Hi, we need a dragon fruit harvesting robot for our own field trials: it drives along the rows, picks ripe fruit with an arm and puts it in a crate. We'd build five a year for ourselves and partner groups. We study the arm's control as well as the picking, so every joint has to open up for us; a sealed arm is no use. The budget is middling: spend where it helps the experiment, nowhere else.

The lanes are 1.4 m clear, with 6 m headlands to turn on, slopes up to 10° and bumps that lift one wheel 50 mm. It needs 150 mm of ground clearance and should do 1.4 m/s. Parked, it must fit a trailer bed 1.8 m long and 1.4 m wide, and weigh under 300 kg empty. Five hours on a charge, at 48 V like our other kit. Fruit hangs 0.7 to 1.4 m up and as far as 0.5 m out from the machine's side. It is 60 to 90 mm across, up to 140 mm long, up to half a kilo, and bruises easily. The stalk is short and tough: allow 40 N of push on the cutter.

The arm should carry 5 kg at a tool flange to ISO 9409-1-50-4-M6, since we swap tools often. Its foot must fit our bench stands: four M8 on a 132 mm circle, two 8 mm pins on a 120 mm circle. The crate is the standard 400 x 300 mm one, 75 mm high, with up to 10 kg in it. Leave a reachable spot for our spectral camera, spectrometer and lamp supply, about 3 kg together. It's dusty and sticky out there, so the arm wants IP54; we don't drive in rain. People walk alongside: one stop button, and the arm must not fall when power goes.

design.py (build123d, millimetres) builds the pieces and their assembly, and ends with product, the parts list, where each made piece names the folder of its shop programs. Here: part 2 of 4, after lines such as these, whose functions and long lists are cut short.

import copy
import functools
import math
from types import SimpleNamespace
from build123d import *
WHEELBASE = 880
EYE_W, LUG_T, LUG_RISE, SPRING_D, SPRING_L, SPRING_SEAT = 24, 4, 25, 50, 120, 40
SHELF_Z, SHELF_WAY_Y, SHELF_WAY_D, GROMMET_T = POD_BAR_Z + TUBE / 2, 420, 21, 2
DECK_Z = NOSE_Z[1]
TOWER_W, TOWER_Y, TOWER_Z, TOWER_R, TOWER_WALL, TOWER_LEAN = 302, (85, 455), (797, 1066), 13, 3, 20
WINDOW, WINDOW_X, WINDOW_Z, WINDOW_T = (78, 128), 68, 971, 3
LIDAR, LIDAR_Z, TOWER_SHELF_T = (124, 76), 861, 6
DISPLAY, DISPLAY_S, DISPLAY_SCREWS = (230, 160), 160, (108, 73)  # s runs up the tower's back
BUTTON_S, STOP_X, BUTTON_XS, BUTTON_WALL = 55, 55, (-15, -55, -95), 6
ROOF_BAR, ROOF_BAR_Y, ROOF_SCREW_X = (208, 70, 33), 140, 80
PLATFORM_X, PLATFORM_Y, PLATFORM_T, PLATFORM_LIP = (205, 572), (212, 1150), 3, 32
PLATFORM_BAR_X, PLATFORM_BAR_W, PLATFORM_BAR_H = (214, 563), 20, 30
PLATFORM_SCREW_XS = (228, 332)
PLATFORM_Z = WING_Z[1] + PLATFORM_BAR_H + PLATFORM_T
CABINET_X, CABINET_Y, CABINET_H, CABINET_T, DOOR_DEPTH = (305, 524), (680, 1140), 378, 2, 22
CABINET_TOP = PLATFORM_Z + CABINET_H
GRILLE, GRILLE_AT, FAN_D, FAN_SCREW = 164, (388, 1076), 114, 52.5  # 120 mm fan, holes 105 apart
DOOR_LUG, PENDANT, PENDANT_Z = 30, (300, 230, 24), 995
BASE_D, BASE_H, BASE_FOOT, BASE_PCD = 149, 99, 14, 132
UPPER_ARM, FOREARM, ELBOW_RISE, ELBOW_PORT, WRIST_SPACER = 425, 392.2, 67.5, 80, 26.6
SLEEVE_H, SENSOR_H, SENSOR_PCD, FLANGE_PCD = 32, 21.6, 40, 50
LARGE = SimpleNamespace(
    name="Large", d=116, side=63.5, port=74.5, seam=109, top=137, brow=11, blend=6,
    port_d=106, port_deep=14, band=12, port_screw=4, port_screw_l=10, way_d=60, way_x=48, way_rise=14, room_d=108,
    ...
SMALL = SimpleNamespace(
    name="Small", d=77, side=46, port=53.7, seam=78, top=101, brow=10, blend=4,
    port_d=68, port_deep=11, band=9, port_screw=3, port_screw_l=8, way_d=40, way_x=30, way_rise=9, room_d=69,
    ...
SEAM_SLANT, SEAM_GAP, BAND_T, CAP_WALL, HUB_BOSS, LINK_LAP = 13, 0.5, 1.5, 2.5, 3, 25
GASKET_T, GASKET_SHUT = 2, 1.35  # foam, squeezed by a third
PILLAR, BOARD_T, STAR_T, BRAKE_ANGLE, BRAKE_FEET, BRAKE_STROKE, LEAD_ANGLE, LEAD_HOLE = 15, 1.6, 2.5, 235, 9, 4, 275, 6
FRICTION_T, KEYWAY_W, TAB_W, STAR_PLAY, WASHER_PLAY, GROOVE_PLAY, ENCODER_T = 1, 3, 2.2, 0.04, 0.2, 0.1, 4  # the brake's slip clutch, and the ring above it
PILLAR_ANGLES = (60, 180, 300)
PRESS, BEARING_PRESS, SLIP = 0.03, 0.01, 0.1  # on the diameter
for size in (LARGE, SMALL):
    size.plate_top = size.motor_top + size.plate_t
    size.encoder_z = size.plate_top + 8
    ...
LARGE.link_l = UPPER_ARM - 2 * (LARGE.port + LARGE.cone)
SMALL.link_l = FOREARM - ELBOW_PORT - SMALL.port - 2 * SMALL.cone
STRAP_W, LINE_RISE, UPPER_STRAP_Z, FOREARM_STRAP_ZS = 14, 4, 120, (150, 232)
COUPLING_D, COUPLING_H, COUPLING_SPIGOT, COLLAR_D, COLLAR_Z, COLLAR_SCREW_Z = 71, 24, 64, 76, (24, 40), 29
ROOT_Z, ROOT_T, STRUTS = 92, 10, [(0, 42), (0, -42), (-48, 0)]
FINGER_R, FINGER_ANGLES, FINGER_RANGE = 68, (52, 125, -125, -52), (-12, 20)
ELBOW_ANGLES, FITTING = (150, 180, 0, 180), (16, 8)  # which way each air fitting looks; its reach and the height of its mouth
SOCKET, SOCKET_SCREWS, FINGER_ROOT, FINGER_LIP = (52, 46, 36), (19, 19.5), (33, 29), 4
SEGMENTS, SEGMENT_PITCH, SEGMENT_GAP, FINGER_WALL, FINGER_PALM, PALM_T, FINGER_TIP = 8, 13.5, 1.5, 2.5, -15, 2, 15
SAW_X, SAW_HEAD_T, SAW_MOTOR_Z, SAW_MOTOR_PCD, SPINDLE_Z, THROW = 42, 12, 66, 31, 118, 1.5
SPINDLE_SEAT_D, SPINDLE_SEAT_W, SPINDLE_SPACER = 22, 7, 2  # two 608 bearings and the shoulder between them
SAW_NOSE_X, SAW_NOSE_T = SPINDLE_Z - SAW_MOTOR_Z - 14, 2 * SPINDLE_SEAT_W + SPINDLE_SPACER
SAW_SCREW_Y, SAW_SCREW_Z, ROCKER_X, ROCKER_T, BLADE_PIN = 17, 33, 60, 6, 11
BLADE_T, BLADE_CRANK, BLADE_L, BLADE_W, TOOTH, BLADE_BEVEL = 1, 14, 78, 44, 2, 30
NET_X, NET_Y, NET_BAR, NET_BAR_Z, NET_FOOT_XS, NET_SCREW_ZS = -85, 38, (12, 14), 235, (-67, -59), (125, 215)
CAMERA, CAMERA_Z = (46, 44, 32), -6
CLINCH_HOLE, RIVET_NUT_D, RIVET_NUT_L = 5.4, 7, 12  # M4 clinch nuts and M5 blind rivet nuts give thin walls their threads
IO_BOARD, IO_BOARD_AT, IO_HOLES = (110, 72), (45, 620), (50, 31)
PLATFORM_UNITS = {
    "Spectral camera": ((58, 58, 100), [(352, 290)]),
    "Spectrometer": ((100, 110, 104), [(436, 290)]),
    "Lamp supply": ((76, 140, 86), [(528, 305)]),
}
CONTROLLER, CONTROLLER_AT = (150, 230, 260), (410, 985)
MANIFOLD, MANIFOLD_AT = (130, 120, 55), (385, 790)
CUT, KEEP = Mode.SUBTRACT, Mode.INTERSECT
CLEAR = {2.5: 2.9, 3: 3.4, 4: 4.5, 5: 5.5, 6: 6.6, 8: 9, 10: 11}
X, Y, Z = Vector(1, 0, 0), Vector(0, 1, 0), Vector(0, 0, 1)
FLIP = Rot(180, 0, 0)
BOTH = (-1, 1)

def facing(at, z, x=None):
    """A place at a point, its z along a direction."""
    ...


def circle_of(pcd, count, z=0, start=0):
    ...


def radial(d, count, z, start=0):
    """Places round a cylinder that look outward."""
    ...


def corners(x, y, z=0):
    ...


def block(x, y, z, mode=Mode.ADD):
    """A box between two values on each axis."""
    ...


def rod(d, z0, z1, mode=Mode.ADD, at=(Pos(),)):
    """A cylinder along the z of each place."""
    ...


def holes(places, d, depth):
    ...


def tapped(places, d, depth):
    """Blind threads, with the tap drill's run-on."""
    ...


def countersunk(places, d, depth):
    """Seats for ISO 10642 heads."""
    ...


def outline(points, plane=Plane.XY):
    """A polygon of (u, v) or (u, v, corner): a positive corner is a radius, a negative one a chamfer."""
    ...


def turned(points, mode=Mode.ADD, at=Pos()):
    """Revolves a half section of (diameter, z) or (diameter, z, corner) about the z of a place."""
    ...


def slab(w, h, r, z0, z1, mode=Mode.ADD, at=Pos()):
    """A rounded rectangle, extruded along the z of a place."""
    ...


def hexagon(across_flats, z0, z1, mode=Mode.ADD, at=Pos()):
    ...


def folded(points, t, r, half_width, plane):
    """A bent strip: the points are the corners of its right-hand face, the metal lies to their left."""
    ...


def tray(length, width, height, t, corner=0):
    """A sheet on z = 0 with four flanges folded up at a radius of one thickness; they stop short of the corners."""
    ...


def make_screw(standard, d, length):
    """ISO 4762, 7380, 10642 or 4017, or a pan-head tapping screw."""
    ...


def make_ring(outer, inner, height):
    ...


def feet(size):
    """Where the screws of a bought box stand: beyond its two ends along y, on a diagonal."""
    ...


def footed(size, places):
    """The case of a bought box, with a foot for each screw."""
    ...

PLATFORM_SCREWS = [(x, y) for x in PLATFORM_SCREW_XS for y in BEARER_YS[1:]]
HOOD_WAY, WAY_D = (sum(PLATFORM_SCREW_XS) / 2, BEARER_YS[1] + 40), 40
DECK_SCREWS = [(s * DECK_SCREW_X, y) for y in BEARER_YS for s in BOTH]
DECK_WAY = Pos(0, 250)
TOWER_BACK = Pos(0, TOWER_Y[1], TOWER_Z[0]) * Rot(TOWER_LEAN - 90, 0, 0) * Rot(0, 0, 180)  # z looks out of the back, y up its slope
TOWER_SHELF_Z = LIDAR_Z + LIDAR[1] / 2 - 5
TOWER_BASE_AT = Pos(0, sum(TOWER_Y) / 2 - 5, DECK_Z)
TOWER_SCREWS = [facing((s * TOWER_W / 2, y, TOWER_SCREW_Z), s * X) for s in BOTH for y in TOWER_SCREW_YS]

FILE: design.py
CAMERA_Y, LIDAR_SCREWS = TOWER_Y[0] + 28, [Pos(s * 25, TOWER_Y[0] + 40) for s in BOTH]


def tower_front(x, z):
    return facing((x, TOWER_Y[0], z), -Y, X)


def tower_body(inset):
    lean = math.radians(TOWER_LEAN)
    back = lambda z: TOWER_Y[1] - (z - TOWER_Z[0]) * math.tan(lean) - inset / math.cos(lean)
    low, top = TOWER_Z[0], TOWER_Z[1] - inset
    with BuildPart() as body:
        extrude(outline([(TOWER_Y[0] + inset, low), (back(low), low), (back(top), top), (TOWER_Y[0] + inset, top)], Plane.YZ), TOWER_W / 2 - inset, both=True)
        fillet([e for e in body.edges() if e.center().Z > low + 1], TOWER_R - inset)
    return body.part


def make_tower():
    front, wall = TOWER_Y[0], TOWER_WALL
    with BuildPart() as tower:
        add(tower_body(0))
        add(tower_body(wall), mode=CUT)
        block((-120, 120), (front + wall, front + 65), (TOWER_SHELF_Z, TOWER_SHELF_Z + TOWER_SHELF_T))
        for s in BOTH:
            place = tower_front(s * WINDOW_X, WINDOW_Z)
            slab(WINDOW[0] + 8, WINDOW[1] + 8, 6, -wall - WINDOW_T, -1, at=place)
            slab(WINDOW[0] + 0.6, WINDOW[1] + 0.6, 4, -WINDOW_T, 0, CUT, place)
            slab(WINDOW[0] - 12, WINDOW[1] - 12, 4, -wall - WINDOW_T, 0, CUT, place)
        slab(LIDAR[0] - 9, LIDAR[1] - 10, 3, -wall, 0, CUT, tower_front(0, LIDAR_Z))
        shelf_top = Pos(0, 0, TOWER_SHELF_Z + TOWER_SHELF_T)
        holes([shelf_top * p for p in LIDAR_SCREWS], CLEAR[4], TOWER_SHELF_T)
        holes([shelf_top * Pos(s * WINDOW_X, CAMERA_Y) for s in BOTH], CLEAR[6], TOWER_SHELF_T)
        screen = TOWER_BACK * Pos(0, DISPLAY_S)
        rod(10, -12, -1, at=[screen * p for p in corners(*DISPLAY_SCREWS)])
        slab(DISPLAY[0] - 28, DISPLAY[1] - 28, 3, -wall - 1, 1, CUT, screen)
        holes([screen * p for p in corners(*DISPLAY_SCREWS)], 2.8, 12)
        slab(TOWER_W - 2 * TOWER_R, 40, 6, -BUTTON_WALL, -1, at=TOWER_BACK * Pos(0, BUTTON_S))  # takes a blow on the stop button
        holes([TOWER_BACK * Pos(x, BUTTON_S, 1) for x in (STOP_X, *BUTTON_XS)], 22.5, BUTTON_WALL + 2)
        holes([Pos(s * ROOF_SCREW_X, ROOF_BAR_Y + 25, TOWER_Z[1]) for s in BOTH], CLEAR[4], wall)
        holes([Pos(0, ROOF_BAR_Y + 22, TOWER_Z[1])], 12, wall)
        holes([Pos(0, 0, TOWER_Z[1]) * p for p in LIDAR_SCREWS], 9, wall)  # for the driver
        holes(TOWER_SCREWS, CLEAR[4], wall)
    return tower.part


def make_tower_base():
    with BuildPart() as base:
        tray(TOWER_W - 2 * TOWER_WALL, TOWER_Y[1] - TOWER_Y[0] - 22, 34, 3, 4)
        local = TOWER_BASE_AT.inverse()
        holes([local * Pos(*p, DECK_Z + 3) for p in DECK_SCREWS[:4]], CLEAR[5], 3)
        holes([local * p * Pos(0, 0, -TOWER_WALL) for p in TOWER_SCREWS], CLINCH_HOLE, 3)
        slab(120, 120, 20, DECK_Z, DECK_Z + 3, CUT, local * DECK_WAY)
    return base.part


def make_window():
    with BuildPart() as window:
        slab(*WINDOW, 4, -WINDOW_T, 0)
    return window.part


def make_roof_bar():
    """Cover of the antennas."""
    l, w, h = ROOF_BAR
    with BuildPart() as bar:
        slab(l, w, 6, 0, h)
        fillet(bar.edges().group_by(Axis.Z)[-1], 5)
        slab(l - 6, w - 6, 3, 0, h - 3, CUT)
        bosses = [Pos(s * ROOF_SCREW_X, 25) for s in BOTH]
        rod(10, 0, h - 2, at=bosses)
        rod(2.8, 0, 14, CUT, bosses)
    return bar.part


def make_antenna():
    with BuildPart() as antenna:
        slab(120, 36, 6, 0, 14)
    return antenna.part


def make_tower_camera():
    """Upright stereo camera, on its tripod thread; it looks along -y."""
    with BuildPart() as camera:
        slab(46, 32, 6, 0, 122)
        rod(22, 16, 20, at=[Pos(0, 0, z) * Rot(90, 0, 0) for z in (32, 100)])
        holes([FLIP], 6, 10)
    return camera.part


def make_lidar():
    """z = 0 is the tower's front; y is up."""
    w, h = LIDAR
    with BuildPart() as lidar:
        slab(w, h, 8, 0, 14)
        fillet(lidar.edges().group_by(Axis.Z)[-1], 4)
        slab(w - 10, h - 10.6, 3, -60, 0, at=Pos(0, 0.3))
        slab(w - 22, 26, 3, 6, 14, CUT, Pos(0, -14))
        slab(w - 22, 8, 2, 10, 14, CUT, Pos(0, 20))
        holes([facing((p.position.X, h / 2 - 5, TOWER_Y[0] - p.position.Y), Y) for p in LIDAR_SCREWS], 4, 9)
    return lidar.part


def make_display():
    with BuildPart() as display:
        slab(*DISPLAY, 6, 0, 5)
        slab(DISPLAY[0] - 29, DISPLAY[1] - 29, 3, -28, 0)
        slab(DISPLAY[0] - 50, DISPLAY[1] - 44, 1, 3, 5, CUT)
        holes(corners(*DISPLAY_SCREWS, 5), 3.8, 5)
    return display.part


def make_screen():
    with BuildPart() as screen:
        slab(DISPLAY[0] - 50, DISPLAY[1] - 44, 1, 3, 4.5)
    return screen.part


# ---- Platform and cabinet
PLATFORM_AT = Pos(sum(PLATFORM_X) / 2, sum(PLATFORM_Y) / 2, PLATFORM_Z) * FLIP
PLATFORM_FEET = [Pos(*at, PLATFORM_Z) * foot for size, ats in PLATFORM_UNITS.values() for at in ats for foot in feet(size)]
CABINET_SCREWS = [Pos(x, y, PLATFORM_Z) for x in (CABINET_X[0] + 60, CABINET_X[1] - 50) for y in (CABINET_Y[0] + 45, CABINET_Y[0] + 140)]
CONTROLLER_FEET = [Pos(*CONTROLLER_AT, PLATFORM_Z) * foot for foot in feet(CONTROLLER)]
MANIFOLD_FEET = [Pos(*MANIFOLD_AT, CABINET_TOP) * foot for foot in feet(MANIFOLD)]
GRILLE_PLACE = facing((GRILLE_AT[0], CABINET_Y[0], GRILLE_AT[1]), -Y, X)
DOOR_AT = facing((CABINET_X[1] + 3 + DOOR_DEPTH, sum(CABINET_Y) / 2, PLATFORM_Z + CABINET_H / 2 + 1), -X, Y)  # z looks into the cabinet
DOOR_SCREWS = corners((CABINET_Y[1] - CABINET_Y[0]) / 2 - CABINET_T - DOOR_LUG / 2, CABINET_H / 2 - 50)
PENDANT_SCREWS = [Pos(s * 100, PLATFORM_Z + CABINET_H / 2 + 1 - PENDANT_Z) for s in BOTH]
PENDANT_WAY = Pos(-60, PENDANT_SCREWS[0].position.Y)
CABINET_WAYS = [facing((CABINET_X[0], y, PLATFORM_Z + 60), -X) for y in (730, 770, 810)]


def make_platform():
    local = PLATFORM_AT.inverse()
    with BuildPart() as platform:
        tray(PLATFORM_X[1] - PLATFORM_X[0], PLATFORM_Y[1] - PLATFORM_Y[0], PLATFORM_LIP, PLATFORM_T)
        holes([local * Pos(*p, PLATFORM_Z) for p in PLATFORM_SCREWS], CLEAR[5], PLATFORM_T)
        holes([local * p for p in PLATFORM_FEET + CONTROLLER_FEET], CLINCH_HOLE, PLATFORM_T)
        holes([local * p for p in CABINET_SCREWS], RIVET_NUT_D, PLATFORM_T)
        holes([local * Pos(*HOOD_WAY, PLATFORM_Z)], WAY_D + 2 * GROMMET_T, PLATFORM_T)
    return platform.part


def make_platform_bar():
    """Two of these carry the platform's overhang. Drawn about y = 0."""
    with BuildPart() as bar:
        block(PLATFORM_BAR_X, (-PLATFORM_BAR_W / 2, PLATFORM_BAR_W / 2), (0, PLATFORM_BAR_H))
        holes([Pos(x, 0, PLATFORM_BAR_H) for x in PLATFORM_SCREW_XS], CLEAR[5], PLATFORM_BAR_H)
    return bar.part


def make_cabinet_shell():
    """Front, roof and rear."""
    (y0, y1), t = CABINET_Y, CABINET_T
    with BuildPart() as shell:
        folded([(y1, PLATFORM_Z), (y1, CABINET_TOP), (y0, CABINET_TOP), (y0, PLATFORM_Z)], t, t, (CABINET_X[1] - CABINET_X[0]) / 2, Plane.YZ.offset(sum(CABINET_X) / 2))
        holes([GRILLE_PLACE], FAN_D, t)
        holes([GRILLE_PLACE * p for p in corners(FAN_SCREW, FAN_SCREW)], CLEAR[4], t)
        holes(MANIFOLD_FEET, CLINCH_HOLE, t)
        for k in range(8):  # the air leaves by the rear
            slab(140, 8, 3.9, -t, 0, CUT, facing((sum(CABINET_X) / 2, y1, PLATFORM_Z + 60 + 16 * k), Y, X))
    return shell.part


def make_cabinet_back():
    """Floor and inboard wall."""
    (x0, x1), t = CABINET_X, CABINET_T
    with BuildPart() as back:
        folded([(x0, CABINET_TOP - 2 * t), (x0, PLATFORM_Z), (x1, PLATFORM_Z)], t, t, (CABINET_Y[1] - CABINET_Y[0]) / 2 - t, Plane.XZ.offset(-sum(CABINET_Y) / 2))
        top = Pos(0, 0, t)
        holes([top * p for p in CABINET_SCREWS], CLEAR[5], t)
        holes([top * p for p in CONTROLLER_FEET], CLEAR[4], t)
        holes([Pos(*PLATFORM_SCREWS[3], PLATFORM_Z + t)], 14, t)
        holes(CABINET_WAYS, 20.5, t)
    return back.part


def make_door_lug():
    with BuildPart() as lug:
        block((-DOOR_LUG / 2, DOOR_LUG / 2), (-DOOR_LUG / 2, DOOR_LUG / 2), (0, LUG_T))
        holes([Pos(0, 0, LUG_T)], RIVET_NUT_D, LUG_T)
    return lug.part


def make_cabinet_door():
    with BuildPart() as door:
        tray(CABINET_Y[1] - CABINET_Y[0], CABINET_H - 2, DOOR_DEPTH, CABINET_T)
        holes([p * FLIP for p in DOOR_SCREWS + PENDANT_SCREWS], CLEAR[5], CABINET_T)
        holes([PENDANT_WAY * FLIP], 12, CABINET_T)
    return door.part


def make_grille():
    with BuildPart() as grille:
        slab(GRILLE, GRILLE, 6, 0, 12)
        chamfer(grille.edges().group_by(Axis.Z)[-1], 3)
        slab(GRILLE - 36, GRILLE - 36, 3, 0, 12, CUT)
        for k in range(9):
            with Locations(Pos(0, 14 * (k - 4), 6) * Rot(35, 0, 0)):
                Box(GRILLE - 34, 2.5, 12)
        rod(12, 0, 12, at=corners(FAN_SCREW, FAN_SCREW))
        holes(corners(FAN_SCREW, FAN_SCREW, 12), CLEAR[4], 12)
        holes(corners(FAN_SCREW, FAN_SCREW, 12), 8.5, 4)
    return grille.part


def make_fan():
    with BuildPart() as fan:
        slab(120, 120, 6, -25, 0)
        rod(FAN_D, -25, 0, CUT)
        rod(42, -25, -1)
        with Locations(*[p * Rot(35, 0, 0) for p in circle_of(76, 7, -12)]):
            Box(36, 22, 1.5)
        with Locations(*circle_of(76, 4, -24, 45)):
            Box(42, 4, 2)
        holes(corners(FAN_SCREW, FAN_SCREW), 4, 25)
    return fan.part


def make_pendant():
    with BuildPart() as pendant:
        slab(*PENDANT[:2], 22, 0, PENDANT[2])
        fillet(pendant.edges().group_by(Axis.Z)[-1], 7)
        slab(PENDANT[0] - 50, PENDANT[1] - 60, 2, PENDANT[2] - 1.5, PENDANT[2], CUT)
        holes([Pos(p.position.X, 0) * FLIP for p in PENDANT_SCREWS], 5, 10)
    return pendant.part


def make_valve_block():
    """Manifold with the closed-centre 5/3 finger valve, filter regulator and vacuum ejector."""
    h = MANIFOLD[2]
    front = lambda x, z: facing((x, -MANIFOLD[1] / 2, z), -Y)
    with BuildPart() as valves:
        footed(MANIFOLD, feet(MANIFOLD))
        slab(140, 90, 6, h, h + 8, at=Pos(-12, 0))
        slab(100, 60, 8, h + 8, h + 68, at=Pos(4, -15))
        ports = [front(x, 26) for x in (-38, 38)] + [front(x, h + 52) * Pos(0, 0, -15) for x in (-34, 42)]
        rod(26, -2, 12, at=ports)
        rod(10, 2, 12, CUT, ports)
        rod(40, -17, 2, at=[front(8, h + 38)])  # gauge
        turned([(0, h + 68), (34, h + 68), (34, h + 96, -3), (20, h + 96), (20, h + 122, -3), (0, h + 122)], at=Pos(0, -15))
        rod(14, 0, 118, at=[facing((0, -15, h + 84), -X)])  # ejector
        rod(16, h + 66, h + 104, at=[Pos(-118, -15)])
    return valves.part


def make_spectral_camera():
    """It lies across the carrier on a pedestal."""
    size = PLATFORM_UNITS["Spectral camera"][0]
    across = facing((0, 0, 68), -X)
    with BuildPart() as camera:
        footed((*size[:2], 45), feet(size))
        slab(62, 62, 8, -31, -21, at=across)
        slab(50, 50, 12, -21, 19, at=across)
        slab(62, 62, 8, 19, 31, at=across)
        turned([(0, 31), (16, 31), (16, 40), (24, 40), (24, 78, -2), (0, 78)], at=across)
    return camera.part


def make_spectrometer():
    size = PLATFORM_UNITS["Spectrometer"][0]
    with BuildPart() as unit:
        footed(size, feet(size))
        rod(20, -1, 12, at=[facing((x, -size[1] / 2, z), -Y) for x, z in ((-20, 48), (4, 28))])
        slab(size[0] - 16, 6, 1, -1.5, 0, CUT, facing((0, -size[1] / 2, size[2] - 10), -Y, X))
        turned([(0, size[2]), (80, size[2]), (80, size[2] + 14), (76, size[2] + 15), (76, size[2] + 24), (80, size[2] + 25), (80, size[2] + 50, 4), (0, size[2] + 50)])  # lamp head
    return unit.part


def make_lamp_supply():
    size = PLATFORM_UNITS["Lamp supply"][0]
    with BuildPart() as unit:
        footed(size, feet(size))
        rod(16, -1, 10, at=[facing((14, -size[1] / 2, 66), -Y)])
        slab(26, 12, 2, -1, 10, at=facing((-6, -size[1] / 2, 16), -Y, X))
    return unit.part


def make_base_plug():
    with BuildPart() as plug:
        turned([(0, -12), (12, -12, -0.5), (12, 0), (18, 0), (18, 24, 3), (0, 24)])
    return plug.part


def make_set_screw():
    with BuildPart() as screw:
        rod(3, -6, 0)
        hexagon(1.5, -2, 0, CUT)
    return screw.part


def make_gland():
    with BuildPart() as gland:
        turned([(13, -10), (20, -10), (20, 0), (24, 0), (24, 20, 4), (13, 20)])
    return gland.part


def make_io_board():
    with BuildPart() as board:
        slab(*IO_BOARD, 3, 0, BOARD_T)
        holes(corners(*IO_HOLES, BOARD_T), 3.2, BOARD_T)
    return board.part


def side_port(size):
    """The place of a housing's side port; z looks out of it."""
    return Pos(size.port, 0, size.side) * Rot(0, 90, 0)


def seam(size):
    """The slanted face between housing and cap."""
    return Pos(0, 0, size.seam) * Rot(0, -SEAM_SLANT, 0)


def port_screws(size):
    """Six countersunk screws under the band; z = 0 is the port's face."""
    return radial(size.d - 2 * BAND_T - 0.6, 6, 0.3 - size.band / 2, 30)


def pillars(size, z):
    return [Rot(0, 0, angle) * Pos(size.pillar_r, 0, z) for angle in PILLAR_ANGLES]


def brake_place(size):
    return Rot(0, 0, BRAKE_ANGLE) * Pos(size.brake_r, 0, size.plate_top)


def lead_place(size):
    """Where the motor's leads come through the bearing plate."""
    return Rot(0, 0, LEAD_ANGLE) * Pos(size.stator_d / 2 - 5, 0, size.plate_top)


def port(size, at):
    """Cuts the socket for a hub: bore with lead-in, band seat and screw seats."""
    turned([(0, -size.port_deep), (size.port_d, -size.port_deep), (size.port_d, -0.4), (size.port_d + 0.8, 0), (0, 0)], CUT, at)
    turned([(size.d - 2 * BAND_T, -size.band), (size.d + 6, -size.band), (size.d + 6, 1), (size.d - 2 * BAND_T, 1)], CUT, at)
    countersunk([at * p for p in port_screws(size)], size.port_screw, 5)


def spigot_threads(size):
    """The six radial threads of whatever enters a port."""
    holes(radial(size.port_d, 6, 0.3 - size.band / 2, 30), size.port_screw, (size.port_d - size.hub_recess) / 2 + 1)


def blend(part, radius):
    """Rounds the crease where a neck leaves its barrel."""
    fillet([e for e in part.edges() if e.geom_type == GeomType.BSPLINE], radius)


@functools.cache
def housing_body(name, stock=0):
    """The outside of a joint housing, square at the cap's end; stock lengthens its other two ends."""
    size = {"Large": LARGE, "Small": SMALL}[name]
    with BuildPart() as body:
        rod(size.d, -10, size.top + 10, at=[Rot(0, 0, 180)])
        turned([(0, -size.port), (size.d - 2.5 * size.blend, -size.port), (size.d, -size.band - 1), (size.d, stock), (0, stock)], at=side_port(size))
        blend(body, size.blend)
        split(bisect_by=Plane.XY.offset(SEAM_GAP - stock))
    return body.part


def cable_way(size):
    """The cored passage from the side port: it ends at the stator's wall, and above that opens into the housing."""
    at = [side_port(size) * Pos(-size.way_rise, 0)]
    with BuildPart() as passage:
        rod(size.way_d, 12 - size.port, 0, at=at)
        block((0, size.way_x), (-size.d, size.d), (0, size.motor_top + 2.5), CUT)
    return passage.part


def housing(size):
    outer, width = size.bearing_seat, size.bearing[2]
    with BuildPart() as part:
        add(housing_body(size.name))
        split(bisect_by=Plane(seam(size)), keep=Keep.BOTTOM)
        turned([(0, 0), (size.gear_d + 0.1, 0), (size.gear_d + 0.1, size.gear_z[1]), (outer - 4, size.gear_z[1]), (outer - 4, size.web_z - width), (outer, size.web_z - width),
                (outer, size.web_z, -0.4), (size.stator_d - 5, size.web_z), (size.stator_d - 5, size.stator_z[0]), (size.stator_d, size.stator_z[0]),
                (size.stator_d, size.motor_top, -0.4), (size.room_d, size.motor_top), (size.room_d, size.top), (0, size.top)], CUT)
        add(cable_way(size), mode=CUT)
        port(size, side_port(size))
        tapped([p * FLIP for p in circle_of(size.gear_pcd, 6, size.gear_z[1], 30)], size.screw, size.gear_screw_l - size.gear_z[1] + size.gear_z[0] + 1.5)
        tapped(pillars(size, size.motor_top), 3, 8)
    return part.part


def cap(size):
    low, w, flat = size.seam - size.d / 4, CAP_WALL, 0.74 * size.d
    outside = [(0, low), (size.d, low), (size.d, size.top - size.brow, 5), (flat, size.top, 10), (0, size.top)]
    with BuildPart() as part:
        turned(outside)
        turned([(0, low), (size.room_d, low), (size.room_d, size.top - size.brow - 1), (flat - 1, size.top - w), (0, size.top - w)], CUT)
        split(bisect_by=Plane(seam(size) * Pos(0, 0, GASKET_SHUT)))
        rod(10, size.board_z + BOARD_T + PILLAR, size.top, at=pillars(size, 0))  # the bosses run up into the roof, and close the screws' wells
        turned(outside, KEEP)
        holes(pillars(size, size.top), CLEAR[3], size.top)
        holes(pillars(size, size.top), 7.4, size.top - size.cap_seat)
    return part.part


def cap_gasket(size):
    stretch = 1 / math.cos(math.radians(SEAM_SLANT))
    with BuildPart() as gasket:
        with BuildSketch():
            Ellipse(stretch * (size.d / 2 - 0.3), size.d / 2 - 0.3)
            Ellipse(stretch * (size.room_d / 2 + 0.2), size.room_d / 2 + 0.2, mode=CUT)
        extrude(amount=GASKET_T)
    return gasket.part


def band(size):
    """Smaller than its seat, which it grips."""
    return make_ring(size.band_d, size.band_bore, size.band)


def reducer_ring(size):
    """Outer ring of the crossed-roller bearing with its seal, and the hat-shaped flexspline clamped to it."""
    z0, z1 = size.gear_z
    with BuildPart() as ring:
        turned([(size.ring_d + 0.1, z0), (size.gear_d, z0), (size.gear_d, z1, -0.5), (size.spline_d - 2, z1), (size.spline_d - 2, z0 + 1), (size.spline_d - 0.2, z0 + 1),
                (size.spline_d - 0.2, z1 - 2), (size.ring_d + 0.1, z1 - 2)])
        holes(circle_of(size.gear_pcd, 6, z1, 30), CLEAR[size.screw], z1 - z0)
    return ring.part


def reducer_output(size):
    """The toothed inner ring, which is also the bearing's inner race."""
    with BuildPart() as ring:
        turned([(size.spline_d, HUB_BOSS, -0.4), (size.ring_d, HUB_BOSS, -0.4), (size.ring_d, size.gear_z[1] - 2.2), (size.spline_d, size.gear_z[1] - 2.2)])
        holes([p * FLIP for p in circle_of(size.ring_pcd, 6, HUB_BOSS)], size.screw, 11)
    return ring.part


def wave_generator(size):
    z0, z1 = size.wave_z
    with BuildPart() as cam:
        turned([(size.seat_d, z0), (size.spline_d - 2.2, z0, -0.5), (size.spline_d - 2.2, z1, -0.5), (size.seat_d, z1, -0.4)])
    return cam.part


def output_hub(size):
    d = size.port_d - SLIP
    with BuildPart() as hub:
        turned([(size.hub_recess, -size.port_deep, -0.5), (d, -size.port_deep, -0.8), (d, 0, -0.4), (size.ring_d - 1, 0), (size.ring_d - 1, HUB_BOSS), (size.spline_d - SLIP, HUB_BOSS),
                (size.spline_d - SLIP, HUB_BOSS + 2.5, -0.5), (size.tube_d + 0.1, HUB_BOSS + 2.5, -0.4), (size.tube_d + 0.1, -size.hub_web, -0.5), (size.hub_recess, -size.hub_web)])
        holes(circle_of(size.ring_pcd, 6, HUB_BOSS), CLEAR[size.screw], HUB_BOSS + size.hub_web)
        spigot_threads(size)
    return hub.part


def cable_tube(size):
    """Bonded into the hub: it keeps the leads off the rotor shaft and carries the output encoder."""
    return make_ring(size.tube_d, size.tube_d - 2 * size.tube_wall, size.tube_top + size.hub_web)


def rotor_shaft(size, stock=0):
    """With stock, as it is before grooving, milling and grinding."""
    seat, journal, neck, end = size.seat_d + size.press + stock, size.bearing[0] + BEARING_PRESS + stock, size.seat_d - STAR_PLAY + stock, size.encoder_z + ENCODER_T
    with BuildPart() as shaft:
        turned([(size.shaft_bore, size.wave_z[0]), (seat, size.wave_z[0], -0.4 - stock / 2), (seat, size.wave_z[1]), (journal, size.wave_z[1]), (journal, size.web_z),
                (size.shaft_d - 0.06, size.web_z, -0.3), (size.shaft_d - 0.06, size.rear_bearing_z, -0.3), (journal, size.rear_bearing_z), (journal, size.clutch_z),
                (neck, size.clutch_z), (neck, end, -0.4 - stock / 2), (size.shaft_bore, end)])
        if not stock:
            turned([(size.groove_d, size.groove_z), (journal, size.groove_z), (journal, size.encoder_z), (size.groove_d, size.encoder_z)], CUT)  # groove to DIN 471
            block((0, journal), (-KEYWAY_W / 2, KEYWAY_W / 2), (size.clutch_z, end), CUT)
    return shaft.part


def stator(size):
    """Stack with its winding heads."""
    (z0, z1), d, bore = size.stator_z, size.stator_d - 0.06, size.rotor_d + 1
    with BuildPart() as part:
        turned([(bore, z0), (bore + 3, z0), (bore + 3, z0 - 2, 1), (d - 7, z0 - 2, 1), (d - 7, z0), (d, z0, -0.4), (d, z1 - 3), (d - 5, z1 - 3), (d - 5, z1, 1), (bore + 3, z1, 1),
                (bore + 3, z1 - 3), (bore, z1 - 3)])
    return part.part


def rotor(size):
    return make_ring(size.rotor_d, size.shaft_d, size.stator_z[1] - size.stator_z[0] - 3)


def inner_ring(size):
    return make_ring(size.bearing[3], size.bearing[0], size.bearing[2])


def outer_ring(size):
    return make_ring(size.bearing[1], size.bearing[3] + 0.1, size.bearing[2])


def bearing_plate(size):
    outer, width = size.bearing_seat, size.bearing[2]
    z, d = size.rear_bearing_z, size.room_d - 1.5
    with BuildPart() as plate:
        turned([(outer, z, -0.4), (size.stator_d - SLIP, z, -0.5), (size.stator_d - SLIP, size.motor_top), (d, size.motor_top), (d, size.plate_top, -0.4),
                (outer - 4, size.plate_top), (outer - 4, z + width), (outer, z + width)])
        holes(pillars(size, size.plate_top), CLEAR[3], size.plate_t)
        holes([brake_place(size) * Pos(-1.5, s * BRAKE_FEET) for s in BOTH], 2.5, size.plate_t + size.spigot)
        holes([lead_place(size)], LEAD_HOLE, size.plate_t + size.spigot)
    return plate.part


def star_wheel(size):
    """Squeezed between two friction washers: it holds the arm, and slips when the pin catches it at speed."""
    with BuildPart() as star:
        rod(size.clutch_d, 0, STAR_T)
        with Locations(*circle_of(size.star_d / 2, 6, STAR_T / 2)):
            Box(size.star_d / 2, 4, STAR_T)
        holes([Pos(0, 0, STAR_T)], size.seat_d, STAR_T)
    return star.part


def friction_washer(size):
    """Runs dry; its tab lies in the rotor shaft's keyway."""
    with BuildPart() as washer:
        rod(size.clutch_d, 0, FRICTION_T)
        holes([Pos(0, 0, FRICTION_T)], size.seat_d + WASHER_PLAY, FRICTION_T)
        block((size.shaft_bore / 2 + WASHER_PLAY, size.seat_d / 2 + 1), (-TAB_W / 2, TAB_W / 2), (0, FRICTION_T))
    return washer.part


def disc_spring(size):
    """Drawn squeezed, as it sits under the circlip."""
    d, bore, t, h = size.clutch_d, size.seat_d + WASHER_PLAY, size.disc_t, size.disc_h
    with BuildPart() as spring:
        turned([(d - 1, 0), (d, 0), (d, t), (bore + 1, h), (bore, h), (bore, h - t)])
    return spring.part


def circlip(size):
    """DIN 471, drawn of even width and without its lugs"""
    with BuildPart() as clip:
        rod(size.groove_d + 2 * size.clip_w, 0, size.clip_t)
        holes([Pos(0, 0, size.clip_t)], size.groove_d, size.clip_t)
        block((-size.seat_d, 0), (-size.clip_w / 2, size.clip_w / 2), (0, size.clip_t), CUT)
    return clip.part


def make_lead_grommet():
    with BuildPart() as grommet:
        turned([(4.4, -6), (LEAD_HOLE + 0.2, -6, -0.4), (LEAD_HOLE + 0.2, 0), (8, 0), (8, 1), (4.4, 1)])
    return grommet.part


BRAKE_AXIS = facing((0, 0, 4), -X)


def make_brake_pin():
    """Drawn pulled in; without power the solenoid's spring throws it between the star wheel's arms."""
    with BuildPart() as pin:
        turned([(0, -3), (4.9, -3), (4.9, 0), (3, 0), (3, 8.3, -0.4), (0, 8.3)], at=BRAKE_AXIS)
    return pin.part


def make_brake_solenoid():
    """Its pin points to -x."""
    with BuildPart() as solenoid:
        block((-6, 7), (-5, 5), (0, 9))
        slab(7, 2 * BRAKE_FEET + 6, 2, 0, 1.5, at=Pos(-1.5, 0))
        turned([(0, -3), (5, -3), (5, BRAKE_STROKE), (3.1, BRAKE_STROKE), (3.1, 6), (0, 6)], CUT, BRAKE_AXIS)
        holes([Pos(-1.5, s * BRAKE_FEET, 1.5) for s in BOTH], CLEAR[2.5], 1.5)
    return solenoid.part


def motor_encoder(size):
    return make_ring(size.seat_d + 10, size.seat_d, ENCODER_T)


def output_encoder(size):
    """Read from the side; the board lifts off over it."""
    return make_ring(size.seat_d + 1, size.tube_d + 0.05, 3)


def drive_board(size):
    with BuildPart() as board:
        rod(size.board_d, 0, BOARD_T)
        rod(size.seat_d + 3, 0, BOARD_T, CUT)
        rod(14, 0, BOARD_T, CUT, [Pos(size.board_d / 2 - 1, 0)])  # the leads to the next joint pass here
        rod(12, 0, BOARD_T, CUT, [Rot(0, 0, LEAD_ANGLE) * Pos(size.board_d / 2, 0)])  # and here those of motor and brake
        holes(pillars(size, BOARD_T), 3.2, BOARD_T)
    return board.part


def link_end(size):
    """Enters a side port at z = 0, and is bonded into a link's tube."""
    d, lap, end = size.port_d - SLIP, size.link_d - 2 * size.link_wall - 0.2, size.cone + LINK_LAP
    flare = [(size.d, 4, 3), (size.link_d, size.cone)] if size.cone > 10 else [(size.d, size.cone, -0.4)]
    inside = [(lap - 7, end, -0.5), (lap - 7, size.cone - 2), (size.hub_recess, 0)] if size.cone > 10 else [(lap - 6, end, -0.5), (lap - 6, size.cone), (size.hub_recess, 0)]
    with BuildPart() as part:
        turned([(size.hub_recess, 0.5 - size.port_deep, -0.5), (d, 0.5 - size.port_deep, -0.8), (d, 0), (size.d, 0), *flare, (lap, size.cone), (lap, end, -0.8), *inside])
        spigot_threads(size)
    return part.part


def link_tube(size):
    return make_ring(size.link_d, size.link_d - 2 * size.link_wall, size.link_l)


def strap(size):
    """Wound round a link's tube and over the three lines that lie along its +y side."""
    r = size.link_d / 2
    with BuildPart() as part:
        for grow, mode in ((2, Mode.ADD), (0, CUT)):
            slab(23 + 2 * grow, 2 * (LINE_RISE + 3.3 + grow) + 6, 3 + grow, 0, STRAP_W, mode, Pos(0, r - 3))
            rod(2 * (r + grow), 0, STRAP_W, mode)
    return part.part


def make_large_housing(): return housing(LARGE)
def make_small_housing(): return housing(SMALL)
def make_large_cap(): return cap(LARGE)
def make_small_cap(): return cap(SMALL)
def make_large_gasket(): return cap_gasket(LARGE)
def make_small_gasket(): return cap_gasket(SMALL)
def make_large_band(): return band(LARGE)
def make_small_band(): return band(SMALL)
def make_large_hub(): return output_hub(LARGE)
def make_small_hub(): return output_hub(SMALL)
def make_large_cable_tube(): return cable_tube(LARGE)
def make_small_cable_tube(): return cable_tube(SMALL)
def make_large_shaft(): return rotor_shaft(LARGE)
def make_small_shaft(): return rotor_shaft(SMALL)
def make_large_bearing_plate(): return bearing_plate(LARGE)
def make_small_bearing_plate(): return bearing_plate(SMALL)
def make_large_star_wheel(): return star_wheel(LARGE)
def make_small_star_wheel(): return star_wheel(SMALL)
def make_large_friction_washer(): return friction_washer(LARGE)
def make_small_friction_washer(): return friction_washer(SMALL)
def make_large_board(): return drive_board(LARGE)
def make_small_board(): return drive_board(SMALL)

def make_large_link_end(): return link_end(LARGE)
def make_small_link_end(): return link_end(SMALL)
def make_large_link_tube(): return link_tube(LARGE)
def make_small_link_tube(): return link_tube(SMALL)


# ---- Arm: base, elbow and wrist
BASE_PORT, BASE_GLAND = Pos(0, 0, BASE_H), Rot(0, 0, -20) * Pos(69.2, 0, 34) * Rot(0, 75, 0)


def make_arm_base():
    """The foot takes four M8 on a 132 circle and two 8 mm pins."""
    with BuildPart() as base:
        turned([(106, 0, -0.5), (BASE_D, 0, -0.5), (BASE_D, BASE_FOOT, 2), (LARGE.d, 76, 30), (LARGE.d, BASE_H), (98, BASE_H), (98, 70), (106, 50)])
        port(LARGE, BASE_PORT)
        rod(16, BASE_FOOT, BASE_H, CUT, circle_of(BASE_PCD + 1, 4, start=45))
        holes(circle_of(BASE_PCD, 4, BASE_FOOT, 45), CLEAR[8], BASE_FOOT)
        holes([p * FLIP for p in circle_of(BASE_PCD - 12, 2)], 8.05, 10)
        rod(12, -20, 1, CUT, [BASE_GLAND])
    return base.part


ELBOW_NECK = Pos(ELBOW_PORT, 0, ELBOW_RISE) * Rot(0, 90, 0)


@functools.cache
def elbow_body(stock=0):
    with BuildPart() as body:
        turned([(0, -stock), (LARGE.d, -stock), (LARGE.d, 62, 90), (92, 119, 26), (0, 120.5)], at=Rot(0, 0, 180))
        turned([(0, -ELBOW_PORT), (SMALL.d + 8, -ELBOW_PORT), (SMALL.d, -SMALL.band - 1), (SMALL.d, stock), (0, stock)], at=ELBOW_NECK)
        blend(body, 6)
    return body.part


def elbow_room(past):
    """The cored hollow, which runs past both mouths."""
    with BuildPart() as room:
        turned([(0, -past), (100, -past), (100, 18), (106, 26), (106, 61, 85), (84, 115, 22), (0, 115)], at=Rot(0, 0, 180))
        turned([(0, -ELBOW_PORT), (74, -ELBOW_PORT), (68, -22), (62, -15), (62, past), (0, past)], at=ELBOW_NECK)
    return room.part


def make_elbow():
    with BuildPart() as elbow:
        add(elbow_body())
        add(elbow_room(1), mode=CUT)
        port(LARGE, FLIP)
        port(SMALL, ELBOW_NECK)
    return elbow.part


def make_wrist_spacer():
    """Its spigot enters the second wrist at z = 0; its port takes the first wrist's hub."""
    d = SMALL.port_d - SLIP
    with BuildPart() as spacer:
        turned([(SMALL.hub_recess, 0.5 - SMALL.port_deep, -0.5), (d, 0.5 - SMALL.port_deep, -0.8), (d, 0), (SMALL.d, 0), (SMALL.d, WRIST_SPACER), (SMALL.hub_recess, WRIST_SPACER)])
        port(SMALL, Pos(0, 0, WRIST_SPACER))
        spigot_threads(SMALL)
    return spacer.part


TOOL_SOCKET = facing((0, SMALL.d / 2 - 1, 19), Y)


def make_tool_sleeve():
    with BuildPart() as sleeve:
        turned([(58, 0), (SMALL.d, 0), (SMALL.d, SLEEVE_H, -0.5), (20, SLEEVE_H, -0.5), (20, SLEEVE_H - 5), (58, SLEEVE_H - 5)])
        port(SMALL, FLIP)
        holes(circle_of(SENSOR_PCD, 4, SLEEVE_H, 45), CLEAR[4], 5)
        rod(8, -10, 2, CUT, [TOOL_SOCKET])
    return sleeve.part


def make_tool_socket():
    """M8 socket, eight pins."""
    with BuildPart() as socket:
        turned([(0, -8), (8, -8), (8, 1.1), (12, 1.1), (12, 8, -1), (6, 8), (6, 4), (0, 4)])
    return socket.part


def make_force_sensor():
    """Six-axis sensor whose face, z = 0, is the tool flange to ISO 9409-1-50-4-M6."""
    with BuildPart() as sensor:
        turned([(0, -SENSOR_H - 3), (19.95, -SENSOR_H - 3, -0.5), (19.95, -SENSOR_H), (SMALL.d - 1, -SENSOR_H), (SMALL.d - 1, -6.5, -1), (63, -6.5), (63, 0, -0.5), (31.5, 0, -0.4), (31.5, -6), (0, -6)])
        holes(circle_of(FLANGE_PCD, 4, 0, 45), 6, 8)
        holes(circle_of(FLANGE_PCD, 1), 6, 6)
        holes([p * FLIP for p in circle_of(SENSOR_PCD, 4, -SENSOR_H, 45)], 4, 9)
    return sensor.part


# ---- Gripper
FINGERS = [Rot(0, 0, angle) * Pos(FINGER_R, 0, ROOT_Z + ROOT_T) for angle in FINGER_ANGLES]  # x outward, z = 0 on the finger side of the root plate
SAW_FACE = SAW_X + SAW_HEAD_T
FITTINGS = [Pos(at.position.X, at.position.Y, ROOT_Z) * Rot(0, 0, angle) * FLIP for at, angle in zip(FINGERS, ELBOW_ANGLES)]
DISTRIBUTOR_AT = facing((0, STRUTS[1][1] - 9, 52), -Y, Z)


def saw_place(x, z, y=0):
    """On the saw's side of the gripper, looking along +x; its own x runs toward the finger tips."""
    return facing((x, y, z), X, Z)


def make_coupling():
    """Its pilot and holes suit ISO 9409-1-50-4-M6."""
    top = COUPLING_H + 10
    with BuildPart() as coupling:
        turned([(24, -5, -0.5), (31.5 - SLIP, -5, -0.6), (31.5 - SLIP, 0), (COUPLING_D, 0, -1.5), (COUPLING_D, 15, -0.5), (COUPLING_D - 2, 15), (COUPLING_D - 2, COUPLING_H),
                (COUPLING_SPIGOT - 0.3, COUPLING_H), (COUPLING_SPIGOT - 0.3, top, -0.8), (34, top, -0.5), (34, 6), (24, 6)])
        holes(circle_of(FLANGE_PCD, 4, top, 45), CLEAR[6], top)
        holes(circle_of(FLANGE_PCD, 4, top, 45), 10.5, top - 10)
        holes([p * FLIP for p in circle_of(FLANGE_PCD, 1)], 6.05, 8)
        tapped(radial(COUPLING_SPIGOT - 0.3, 4, COLLAR_SCREW_Z)[1:], 4, 8)
    return coupling.part


COLLAR_SCREWS = radial(COLLAR_D, 4, COLLAR_SCREW_Z)[1:]


def make_gripper_chassis():
    with BuildPart() as chassis:
        rod(COLLAR_D, *COLLAR_Z)
        block((20, SAW_X), (-24, 24), COLLAR_Z)
        for x, y in STRUTS:
            way = Rot(0, 0, math.degrees(math.atan2(y, x)))
            r = math.hypot(x, y)
            extrude(outline([(30, COLLAR_Z[1] - 5), (38, COLLAR_Z[1] - 5), (r + 9, 48, 8), (r + 9, ROOT_Z), (r - 8, ROOT_Z), (r - 8, 54, 6), (30, 47)], Plane(way * Rot(90, 0, 0))), 9, both=True)
        rod(COUPLING_SPIGOT, COLLAR_Z[0], COLLAR_Z[1] - 5.5, CUT)
        rod(COUPLING_SPIGOT - 8, 0, 50, CUT)
        rod(CLEAR[4], -8, 1, CUT, COLLAR_SCREWS)
        holes([Pos(x, y, ROOT_Z) for x, y in STRUTS], 3.4, 16)
        holes([saw_place(SAW_X, SAW_SCREW_Z, s * SAW_SCREW_Y) for s in BOTH], 2.8, 13)
        holes([DISTRIBUTOR_AT], 2.3, 10)
    return chassis.part


def make_root_plate():
    z = (ROOT_Z, ROOT_Z + ROOT_T)
    with BuildPart() as plate:
        rod(104, *z)
        slab(40, 2 * NET_Y + NET_BAR[1], 4, *z, at=Pos(NET_X + NET_BAR[0] + 20.5, 0))
        for place in FINGERS:
            slab(*SOCKET[:2], 7, -ROOT_T, 0, at=place)
        slab(100, 36, 8, *z, CUT, Pos(30, 0))
        holes(FINGERS, 4.5, ROOT_T)
        rod(6, -ROOT_T, -1.5, CUT, FINGERS)  # inserts for the air fittings
        holes([place * p for place in FINGERS for p in corners(*SOCKET_SCREWS)], 3.3, ROOT_T)
        holes([Pos(x, y, z[1]) for x, y in STRUTS], CLEAR[4], ROOT_T)
        holes([Pos(x, y, z[1]) for x, y in STRUTS], 8.6, 4)
        holes([Pos(x, s * NET_Y, z[1]) for x in NET_FOOT_XS for s in BOTH], 2.3, ROOT_T)
    return plate.part


def make_finger_socket():
    l, w, h = SOCKET
    with BuildPart() as socket:
        slab(l, w, 7, 0, h / 2)
        with BuildSketch(Plane.XY.offset(h / 2)):
            RectangleRounded(l, w, 7)
        with BuildSketch(Plane.XY.offset(h)):
            RectangleRounded(l - 12, w - 10, 5)
        loft()
        block((FINGER_PALM - 2.5, FINGER_PALM + FINGER_ROOT[0] + 3.5), (-16.3, 16.3), (0, FINGER_LIP - 0.6), CUT)  # squeezes the lip onto the root plate
        block((FINGER_PALM - 0.2, FINGER_PALM + FINGER_ROOT[0] + 0.2), (-FINGER_ROOT[1] / 2 - 0.2, FINGER_ROOT[1] / 2 + 0.2), (0, h), CUT)
        rod(2.3, 0, 13, CUT, corners(*SOCKET_SCREWS))
    return socket.part


PALM_FACE = Plane.YZ.offset(FINGER_PALM + PALM_T)
FINGER_END = SOCKET[2] + SEGMENTS * SEGMENT_PITCH
CHAMBERS = [(32 - 1.9 * k, FINGER_ROOT[1] - 1.3 * k, SOCKET[2] + SEGMENT_GAP + k * SEGMENT_PITCH) for k in range(SEGMENTS)]  # depth, width and foot of each


def bellows(inset):
    """The finger's chambers, open toward the palm: they swell under pressure, while the palm keeps its length."""
    length = SEGMENT_PITCH - SEGMENT_GAP
    with BuildPart() as chambers:
        for depth, width, z in CHAMBERS:
            with BuildSketch(PALM_FACE):
                with Locations((0, z + length / 2)):
                    RectangleRounded(width - 2 * inset, length - 2 * inset, 4 - inset)
            extrude(amount=depth - inset, taper=1)
            fillet(chambers.edges(Select.LAST).group_by(Axis.X)[-1], 3 - inset)
        with BuildSketch(PALM_FACE):
            with Locations((0, (SOCKET[2] + FINGER_END) / 2 + inset - 2)):
                Rectangle(13 - 2 * inset, FINGER_END - SOCKET[2] - 6 * inset)
        extrude(amount=9.5 - inset, taper=1)
    return chambers.part


def finger_root_room():
    """The hollow of the root, and the passage from it to the first chamber."""
    with BuildPart() as room:
        with BuildSketch():
            with Locations((FINGER_PALM + FINGER_ROOT[0] / 2, 0)):
                RectangleRounded(FINGER_ROOT[0] - 6, FINGER_ROOT[1] - 7, 3)
        extrude(amount=SOCKET[2] - 3, taper=1)
        with BuildSketch(Plane.XY.offset(SOCKET[2] - 4)):
            with Locations((FINGER_PALM + 6.5, 0)):
                RectangleRounded(5, 8, 1.5)
        extrude(amount=5 + SEGMENT_GAP + FINGER_WALL, taper=1)
    return room.part


def make_finger():
    depth, width = FINGER_ROOT
    back = FINGER_PALM + PALM_T
    with BuildPart() as finger:
        extrude(outline([(FINGER_PALM, 0.2 - width / 2), (back, -width / 2), (FINGER_PALM + depth, 0.4 - width / 2, 2), (FINGER_PALM + depth, width / 2 - 0.4, 2), (back, width / 2),
                         (FINGER_PALM, width / 2 - 0.2)]), SOCKET[2], dir=Z)
        extrude(outline([(FINGER_PALM - 2, -15.9), (back, -16), (FINGER_PALM + depth + 3, -15.6, 2), (FINGER_PALM + depth + 3, 15.6, 2), (back, 16), (FINGER_PALM - 2, 15.9)]), FINGER_LIP, dir=Z)
        add(bellows(0))
        extrude(outline([(-8, FINGER_END - 3), (8, FINGER_END - 3), (7, FINGER_END + FINGER_TIP, 4), (-7, FINGER_END + FINGER_TIP, 4)], PALM_FACE), 5, dir=X, taper=2)
        add([bellows(FINGER_WALL), finger_root_room()], mode=CUT)
    return finger.part


def make_finger_palm():
    """Flat on z = 0; its y runs along the finger."""
    side = [(FINGER_ROOT[1] / 2, SOCKET[2] + 1.2, 2), (CHAMBERS[-1][1] / 2 + 0.6, FINGER_END, 2), (7, FINGER_END + FINGER_TIP, 4)]
    with BuildPart() as palm:
        extrude(outline(side + [(-p[0], *p[1:]) for p in side[::-1]]), PALM_T, dir=Z)
    return palm.part


def make_air_fitting():
    """M5 push-in swivel elbow for 4 mm tube; its mouth looks along x."""
    reach, height = FITTING
    mouth = [facing((0, 0, height), X)]
    with BuildPart() as fitting:
        hexagon(8, 0, 3)
        turned([(0, -5), (5, -5, -0.4), (5, 0), (7, 0), (7, 3), (9.6, 3), (9.6, height + 5, 2), (0, height + 5)])
        rod(9, 0, reach, at=mouth)
        rod(2.5, -5, height + 1.5, CUT)
        rod(4, 0, reach, CUT, mouth)
    return fitting.part


def make_air_distributor():
    """One 6 mm inlet, four 4 mm outlets."""
    with BuildPart() as distributor:
        slab(16, 26, 4, 0, 20)
        rod(12, 0, 26, at=[facing((0, 0, 10), -X)])
        rod(9.5, 0, 20, at=[facing((0, s * 6.5, z), X) for s in BOTH for z in (5, 15)])
        holes([Pos(0, 0, 20)], 3.2, 20)
        holes([Pos(0, 0, 20)], 6, 14)
    return distributor.part


def make_saw_head():
    """x runs toward the finger tips from the motor's axis, z from the motor's face."""
    top, spindle, t = COLLAR_Z[0] - SAW_MOTOR_Z, SPINDLE_Z - SAW_MOTOR_Z, SAW_HEAD_T
    with BuildPart() as head:
        extrude(outline([(top, -24, 4), (14, -24, 6), (24, -14, 6), (spindle + 14, -14, 12), (spindle + 14, 14, 12), (24, 14, 6), (14, 24, 6), (top, 24, 4)]), SAW_NOSE_T, dir=Z)
        block((top, SAW_NOSE_X), (-24, 24), (t, SAW_NOSE_T), CUT)
        holes([Pos(0, 0, t)], 22, t)
        holes(circle_of(SAW_MOTOR_PCD, 4, t, 45), CLEAR[3], t)
        holes(circle_of(SAW_MOTOR_PCD, 4, t, 45), 6, 4)
        holes([Pos(SAW_SCREW_Z - SAW_MOTOR_Z, s * SAW_SCREW_Y, t) for s in BOTH], 4, t)
        holes([Pos(spindle, 0, SAW_NOSE_T)], SPINDLE_SEAT_D - 3, SAW_NOSE_T)
        holes([Pos(spindle, 0, SAW_NOSE_T), Pos(spindle, 0) * FLIP], SPINDLE_SEAT_D - BEARING_PRESS, SPINDLE_SEAT_W)
    return head.part


def make_saw_motor():
    with BuildPart() as motor:
        turned([(0, -70), (42, -70, -2), (42, 0, -0.5), (21.9, 0), (21.9, 2), (5.05, 2), (5.05, -20), (0, -20)])
        holes(circle_of(SAW_MOTOR_PCD, 4, 0, 45), 3, 6)
    return motor.part


def make_saw_motor_shaft():
    with BuildPart() as shaft:
        rod(5, -19, 23)
        block((-3, 3), (2, 3), (6, 23), CUT)
    return shaft.part


CAM_Z = ROCKER_X - SAW_X + 0.5


def make_eccentric():
    """On the motor's axis; its throw lies along x."""
    with BuildPart() as eccentric:
        rod(18, CAM_Z - 7, CAM_Z - 1)
        rod(14.5, CAM_Z - 1, CAM_Z, at=[Pos(THROW, 0)])
        rod(12 + BEARING_PRESS, CAM_Z, CAM_Z + 5, at=[Pos(THROW, 0)])
        rod(5.02, 0, CAM_Z + 5, CUT)
        holes([facing((0, 9, CAM_Z - 4), Y)], 3, 8)
    return eccentric.part


def make_rocker():
    """The spindle is the origin; the fork reaches along -x."""
    tip, slot = SAW_MOTOR_Z - SPINDLE_Z - 8, 21.06 / 2
    with BuildPart() as rocker:
        extrude(outline([(17, -11, 9), (17, 11, 9), (-18, 11, 10), (tip + 26, 18, 8), (tip, 18, 2), (tip, slot, 1), (tip + 23, slot, 6), (tip + 23, -slot, 6), (tip, -slot, 1), (tip, -18, 2),
                         (tip + 26, -18, 8), (-18, -11, 10)]), ROCKER_T, dir=Z)
        holes([Pos(0, 0, ROCKER_T)], 10, ROCKER_T)
        holes([Pos(BLADE_PIN, 0, ROCKER_T)], 3, ROCKER_T)
    return rocker.part


def make_saw_spindle(stock=0):
    """z = 0 is the saw head's motor face. With stock, as it is before grinding."""
    seat, t, journal, neck = ROCKER_X - SAW_X, SAW_NOSE_T, 8 + BEARING_PRESS / 2 + stock, 10 + PRESS + stock
    with BuildPart() as spindle:
        turned([(0, 0.2), (journal, 0.2, -0.4 - stock / 2), (journal, t), (10.4, t), (10.4, t + 1), (14, t + 1), (14, seat), (neck, seat), (neck, seat + ROCKER_T - 0.2, -0.4 - stock / 2), (0, seat + ROCKER_T - 0.2)])
        tapped([Pos(0, 0, seat + ROCKER_T - 0.2)], 6, 9)
        tapped([Pos(0, 0, 0.2) * FLIP], 4, 7)
    return spindle.part


def make_saw_blade(bevelled=True):
    """Cranked blade: z = 0 lies on the rocker, x runs to the teeth."""
    teeth = round(BLADE_W / TOOTH)
    edge = [(BLADE_L - 1.6 * (k % 2), BLADE_W / 2 - k * TOOTH / 2) for k in range(2 * teeth + 1)]
    with BuildPart() as blade:
        folded([(-12, 0), (22, 0), (22 + BLADE_CRANK, BLADE_CRANK), (BLADE_L + 1, BLADE_CRANK)], BLADE_T, 4, BLADE_W / 2, Plane.XZ)
        extrude(outline([(-12, -11, 8), (-12, 11, 8), (12, 16), (44, 16), (BLADE_L - 8, BLADE_W / 2), *edge, (BLADE_L - 8, -BLADE_W / 2), (44, -16), (12, -16)]), 2 * BLADE_CRANK, both=True, mode=KEEP)
        ground = 2 * BLADE_T / math.tan(math.radians(BLADE_BEVEL))
        if bevelled:
            extrude(outline([(BLADE_L, BLADE_CRANK), (BLADE_L, BLADE_CRANK + 2 * BLADE_T), (BLADE_L - ground, BLADE_CRANK + 2 * BLADE_T)], Plane.XZ), BLADE_W, both=True, mode=CUT)
        holes([Pos(0, 0, BLADE_T)], CLEAR[6], BLADE_T)
        holes([Pos(BLADE_PIN, 0, BLADE_T)], 3.2, BLADE_T)
    return blade.part


def make_net_bar():
    """Drawn about y = 0."""
    x1, half, top = NET_X + NET_BAR[0], NET_BAR[1] / 2, ROOT_Z - NET_BAR[0]
    with BuildPart() as bar:
        extrude(outline([(NET_X, top, 4), (NET_FOOT_XS[1] + 5, top, 2), (NET_FOOT_XS[1] + 5, ROOT_Z), (x1, ROOT_Z), (x1, NET_BAR_Z, 2), (NET_X, NET_BAR_Z, 2)], Plane.XZ), half, both=True)
        holes([Pos(x, 0, ROOT_Z) for x in NET_FOOT_XS], 3.3, NET_BAR[0])
        holes([facing((NET_X, 0, z), -X) for z in NET_SCREW_ZS], 2.3, NET_BAR[0])
        for z in (147, 170, 193):
            slab(14, 4, 1.9, -NET_BAR[0], 0, CUT, facing((NET_X, 0, z), -X, Z))
    return bar.part


def make_net():
    """Flat, on z = 0; its x runs along the bars."""
    length = NET_SCREW_ZS[1] - NET_SCREW_ZS[0]
    with BuildPart() as net:
        with BuildSketch():
            RectangleRounded(length + 24, 2 * NET_Y + 12, 3)
            with GridLocations(11, 10, 10, 7):
                Rectangle(9, 8, mode=CUT)
            with GridLocations(length, 2 * NET_Y, 2, 2):
                Circle(1.6, mode=CUT)
        extrude(amount=0.5)
    return net.part


CAMERA_SCREWS = [saw_place(SAW_FACE, CAMERA_Z, s * 10) * FLIP for s in BOTH]


def make_camera_bracket():
    with BuildPart() as bracket:
        slab(COLLAR_Z[1] + 22, 46, 6, 0, 8, at=saw_place(SAW_FACE, COLLAR_Z[1] / 2 - 11))
        holes([saw_place(SAW_FACE + 8, SAW_SCREW_Z, s * SAW_SCREW_Y) for s in BOTH], 4, 8)
        holes(CAMERA_SCREWS, CLEAR[3], 8)
    return bracket.part


def make_wrist_camera():
    """z = 0 lies on its bracket; it looks along +x."""
    with BuildPart() as camera:
        slab(CAMERA[0], CAMERA[1], 6, -CAMERA[2] / 2, CAMERA[2] / 2, at=Pos(0, 0, CAMERA[0] / 2) * Rot(0, 90, 0))
        rod(10, CAMERA[2] / 2 - 1, CAMERA[2] / 2, CUT, [Pos(0, s * 10, CAMERA[0] / 2) * Rot(0, 90, 0) for s in BOTH])
        holes([Pos(0, s * 10) * FLIP for s in BOTH], 3, 6)
    return camera.part


# ---- Putting it together: each fit() places copies, gives them to a body and adds their step to the order
places, bodies, order = {}, {"frame": []}, []
joins, joints, loops, couples, springs, drives = [], [], [], [], [], []
STANDARDS = {"Cap": "ISO4762", "Button": "ISO7380", "Countersunk": "ISO10642", "Hexagon": "ISO4017", "Tapping": "TAPPING"}


def xyz(vector):
    return [round(v, 4) + 0.0 for v in vector]


def point(at, *local):
    return xyz((at * Pos(*local)).position) if local else xyz(at.position)


def way(at, local=Z):
    return xyz((at * Pos(local)).position - at.position)


def place(name, body, at):
    places.setdefault(name, []).append(at)
    piece = f"{name}-{len(places[name])}"
    bodies.setdefault(body, []).append(piece)
    return piece


def step(steps, names, start, travel):
    steps.append({"put": names, "from": xyz(start), "travel": travel} if steps else {"put": names})


def fit(steps, name, body, ats, start=Z, travel=60, join=None, path=None):
    """Copies come in along start, or along path, in their own coordinates. join: (kind, what they are joined to)."""
    names, moves = [], {}
    for at in ats if isinstance(ats, list) else [ats]:
        names.append(place(name, body, at))
        moves.setdefault(tuple(tuple(way(at, Vector(move))) for move in path or [start]), []).append(names[-1])
        joins.extend([names[-1], other, join[0]] for other in (join[1:] if join else ()))
    for move, same in moves.items():
        steps.append({"put": same, "path": [list(m) for m in move]}) if path else step(steps, same, move[0], travel)
    return names if isinstance(ats, list) else names[0]


def fit_group(steps, name, inner, start, travel=300, path=None):
    steps.append({"group": name, "steps": inner})
    steps.append({"put": [f"@{name}"], "path": path} if path else {"put": [f"@{name}"], "from": xyz(start), "travel": travel})


def fit_screws(steps, name, body, ats, **how):
    """Machine screws without a lock nut go in with thread locker, which isn't listed as a join"""
    return fit(steps, name, body, ats, travel=float(name.rpartition("x")[2]) + 5, **how)


def screw(name):
    d, length = (float(v) for v in name.split()[-1].lstrip("M").split("x"))
    return make_screw(STANDARDS[name.split()[0]], d, length)


def hinge(name, on, moves, at, axis, span=None, **more):
    joints.append({"name": name, "type": "hinge", "on": on, "moves": moves, "at": xyz(at), "axis": xyz(axis), **({"range": list(span)} if span else {}), **more})


def up(places_, dz):
    return [p * Pos(0, 0, dz) for p in places_]


ORIGIN, TURN = Pos(), Rot(0, 0, 180)
TAIL = Pos(0, WHEELBASE, 0) * TURN
AXLES = {"front": 0, "rear": WHEELBASE}
SIDES = {"left": 1, "right": -1}


def on_side(s, y):
    """The frame of the +x side, turned half round for the other."""
    return Pos(0, y, 0) * Rot(0, 0, 0 if s > 0 else 180)


def fit_rivet_nuts(steps, piece, ats):
    fit(steps, "Rivet nut M5", "frame", ats, Z, RIVET_NUT_L + 2, join=("crimp", piece))


def fit_clinch_nuts(steps, piece, ats, wall):
    """They go into the far side of the wall from the places."""
    fit(steps, "Clinch nut M4", "frame", [p * FLIP for p in up(ats, -wall)], Z, 10, join=("press", piece))
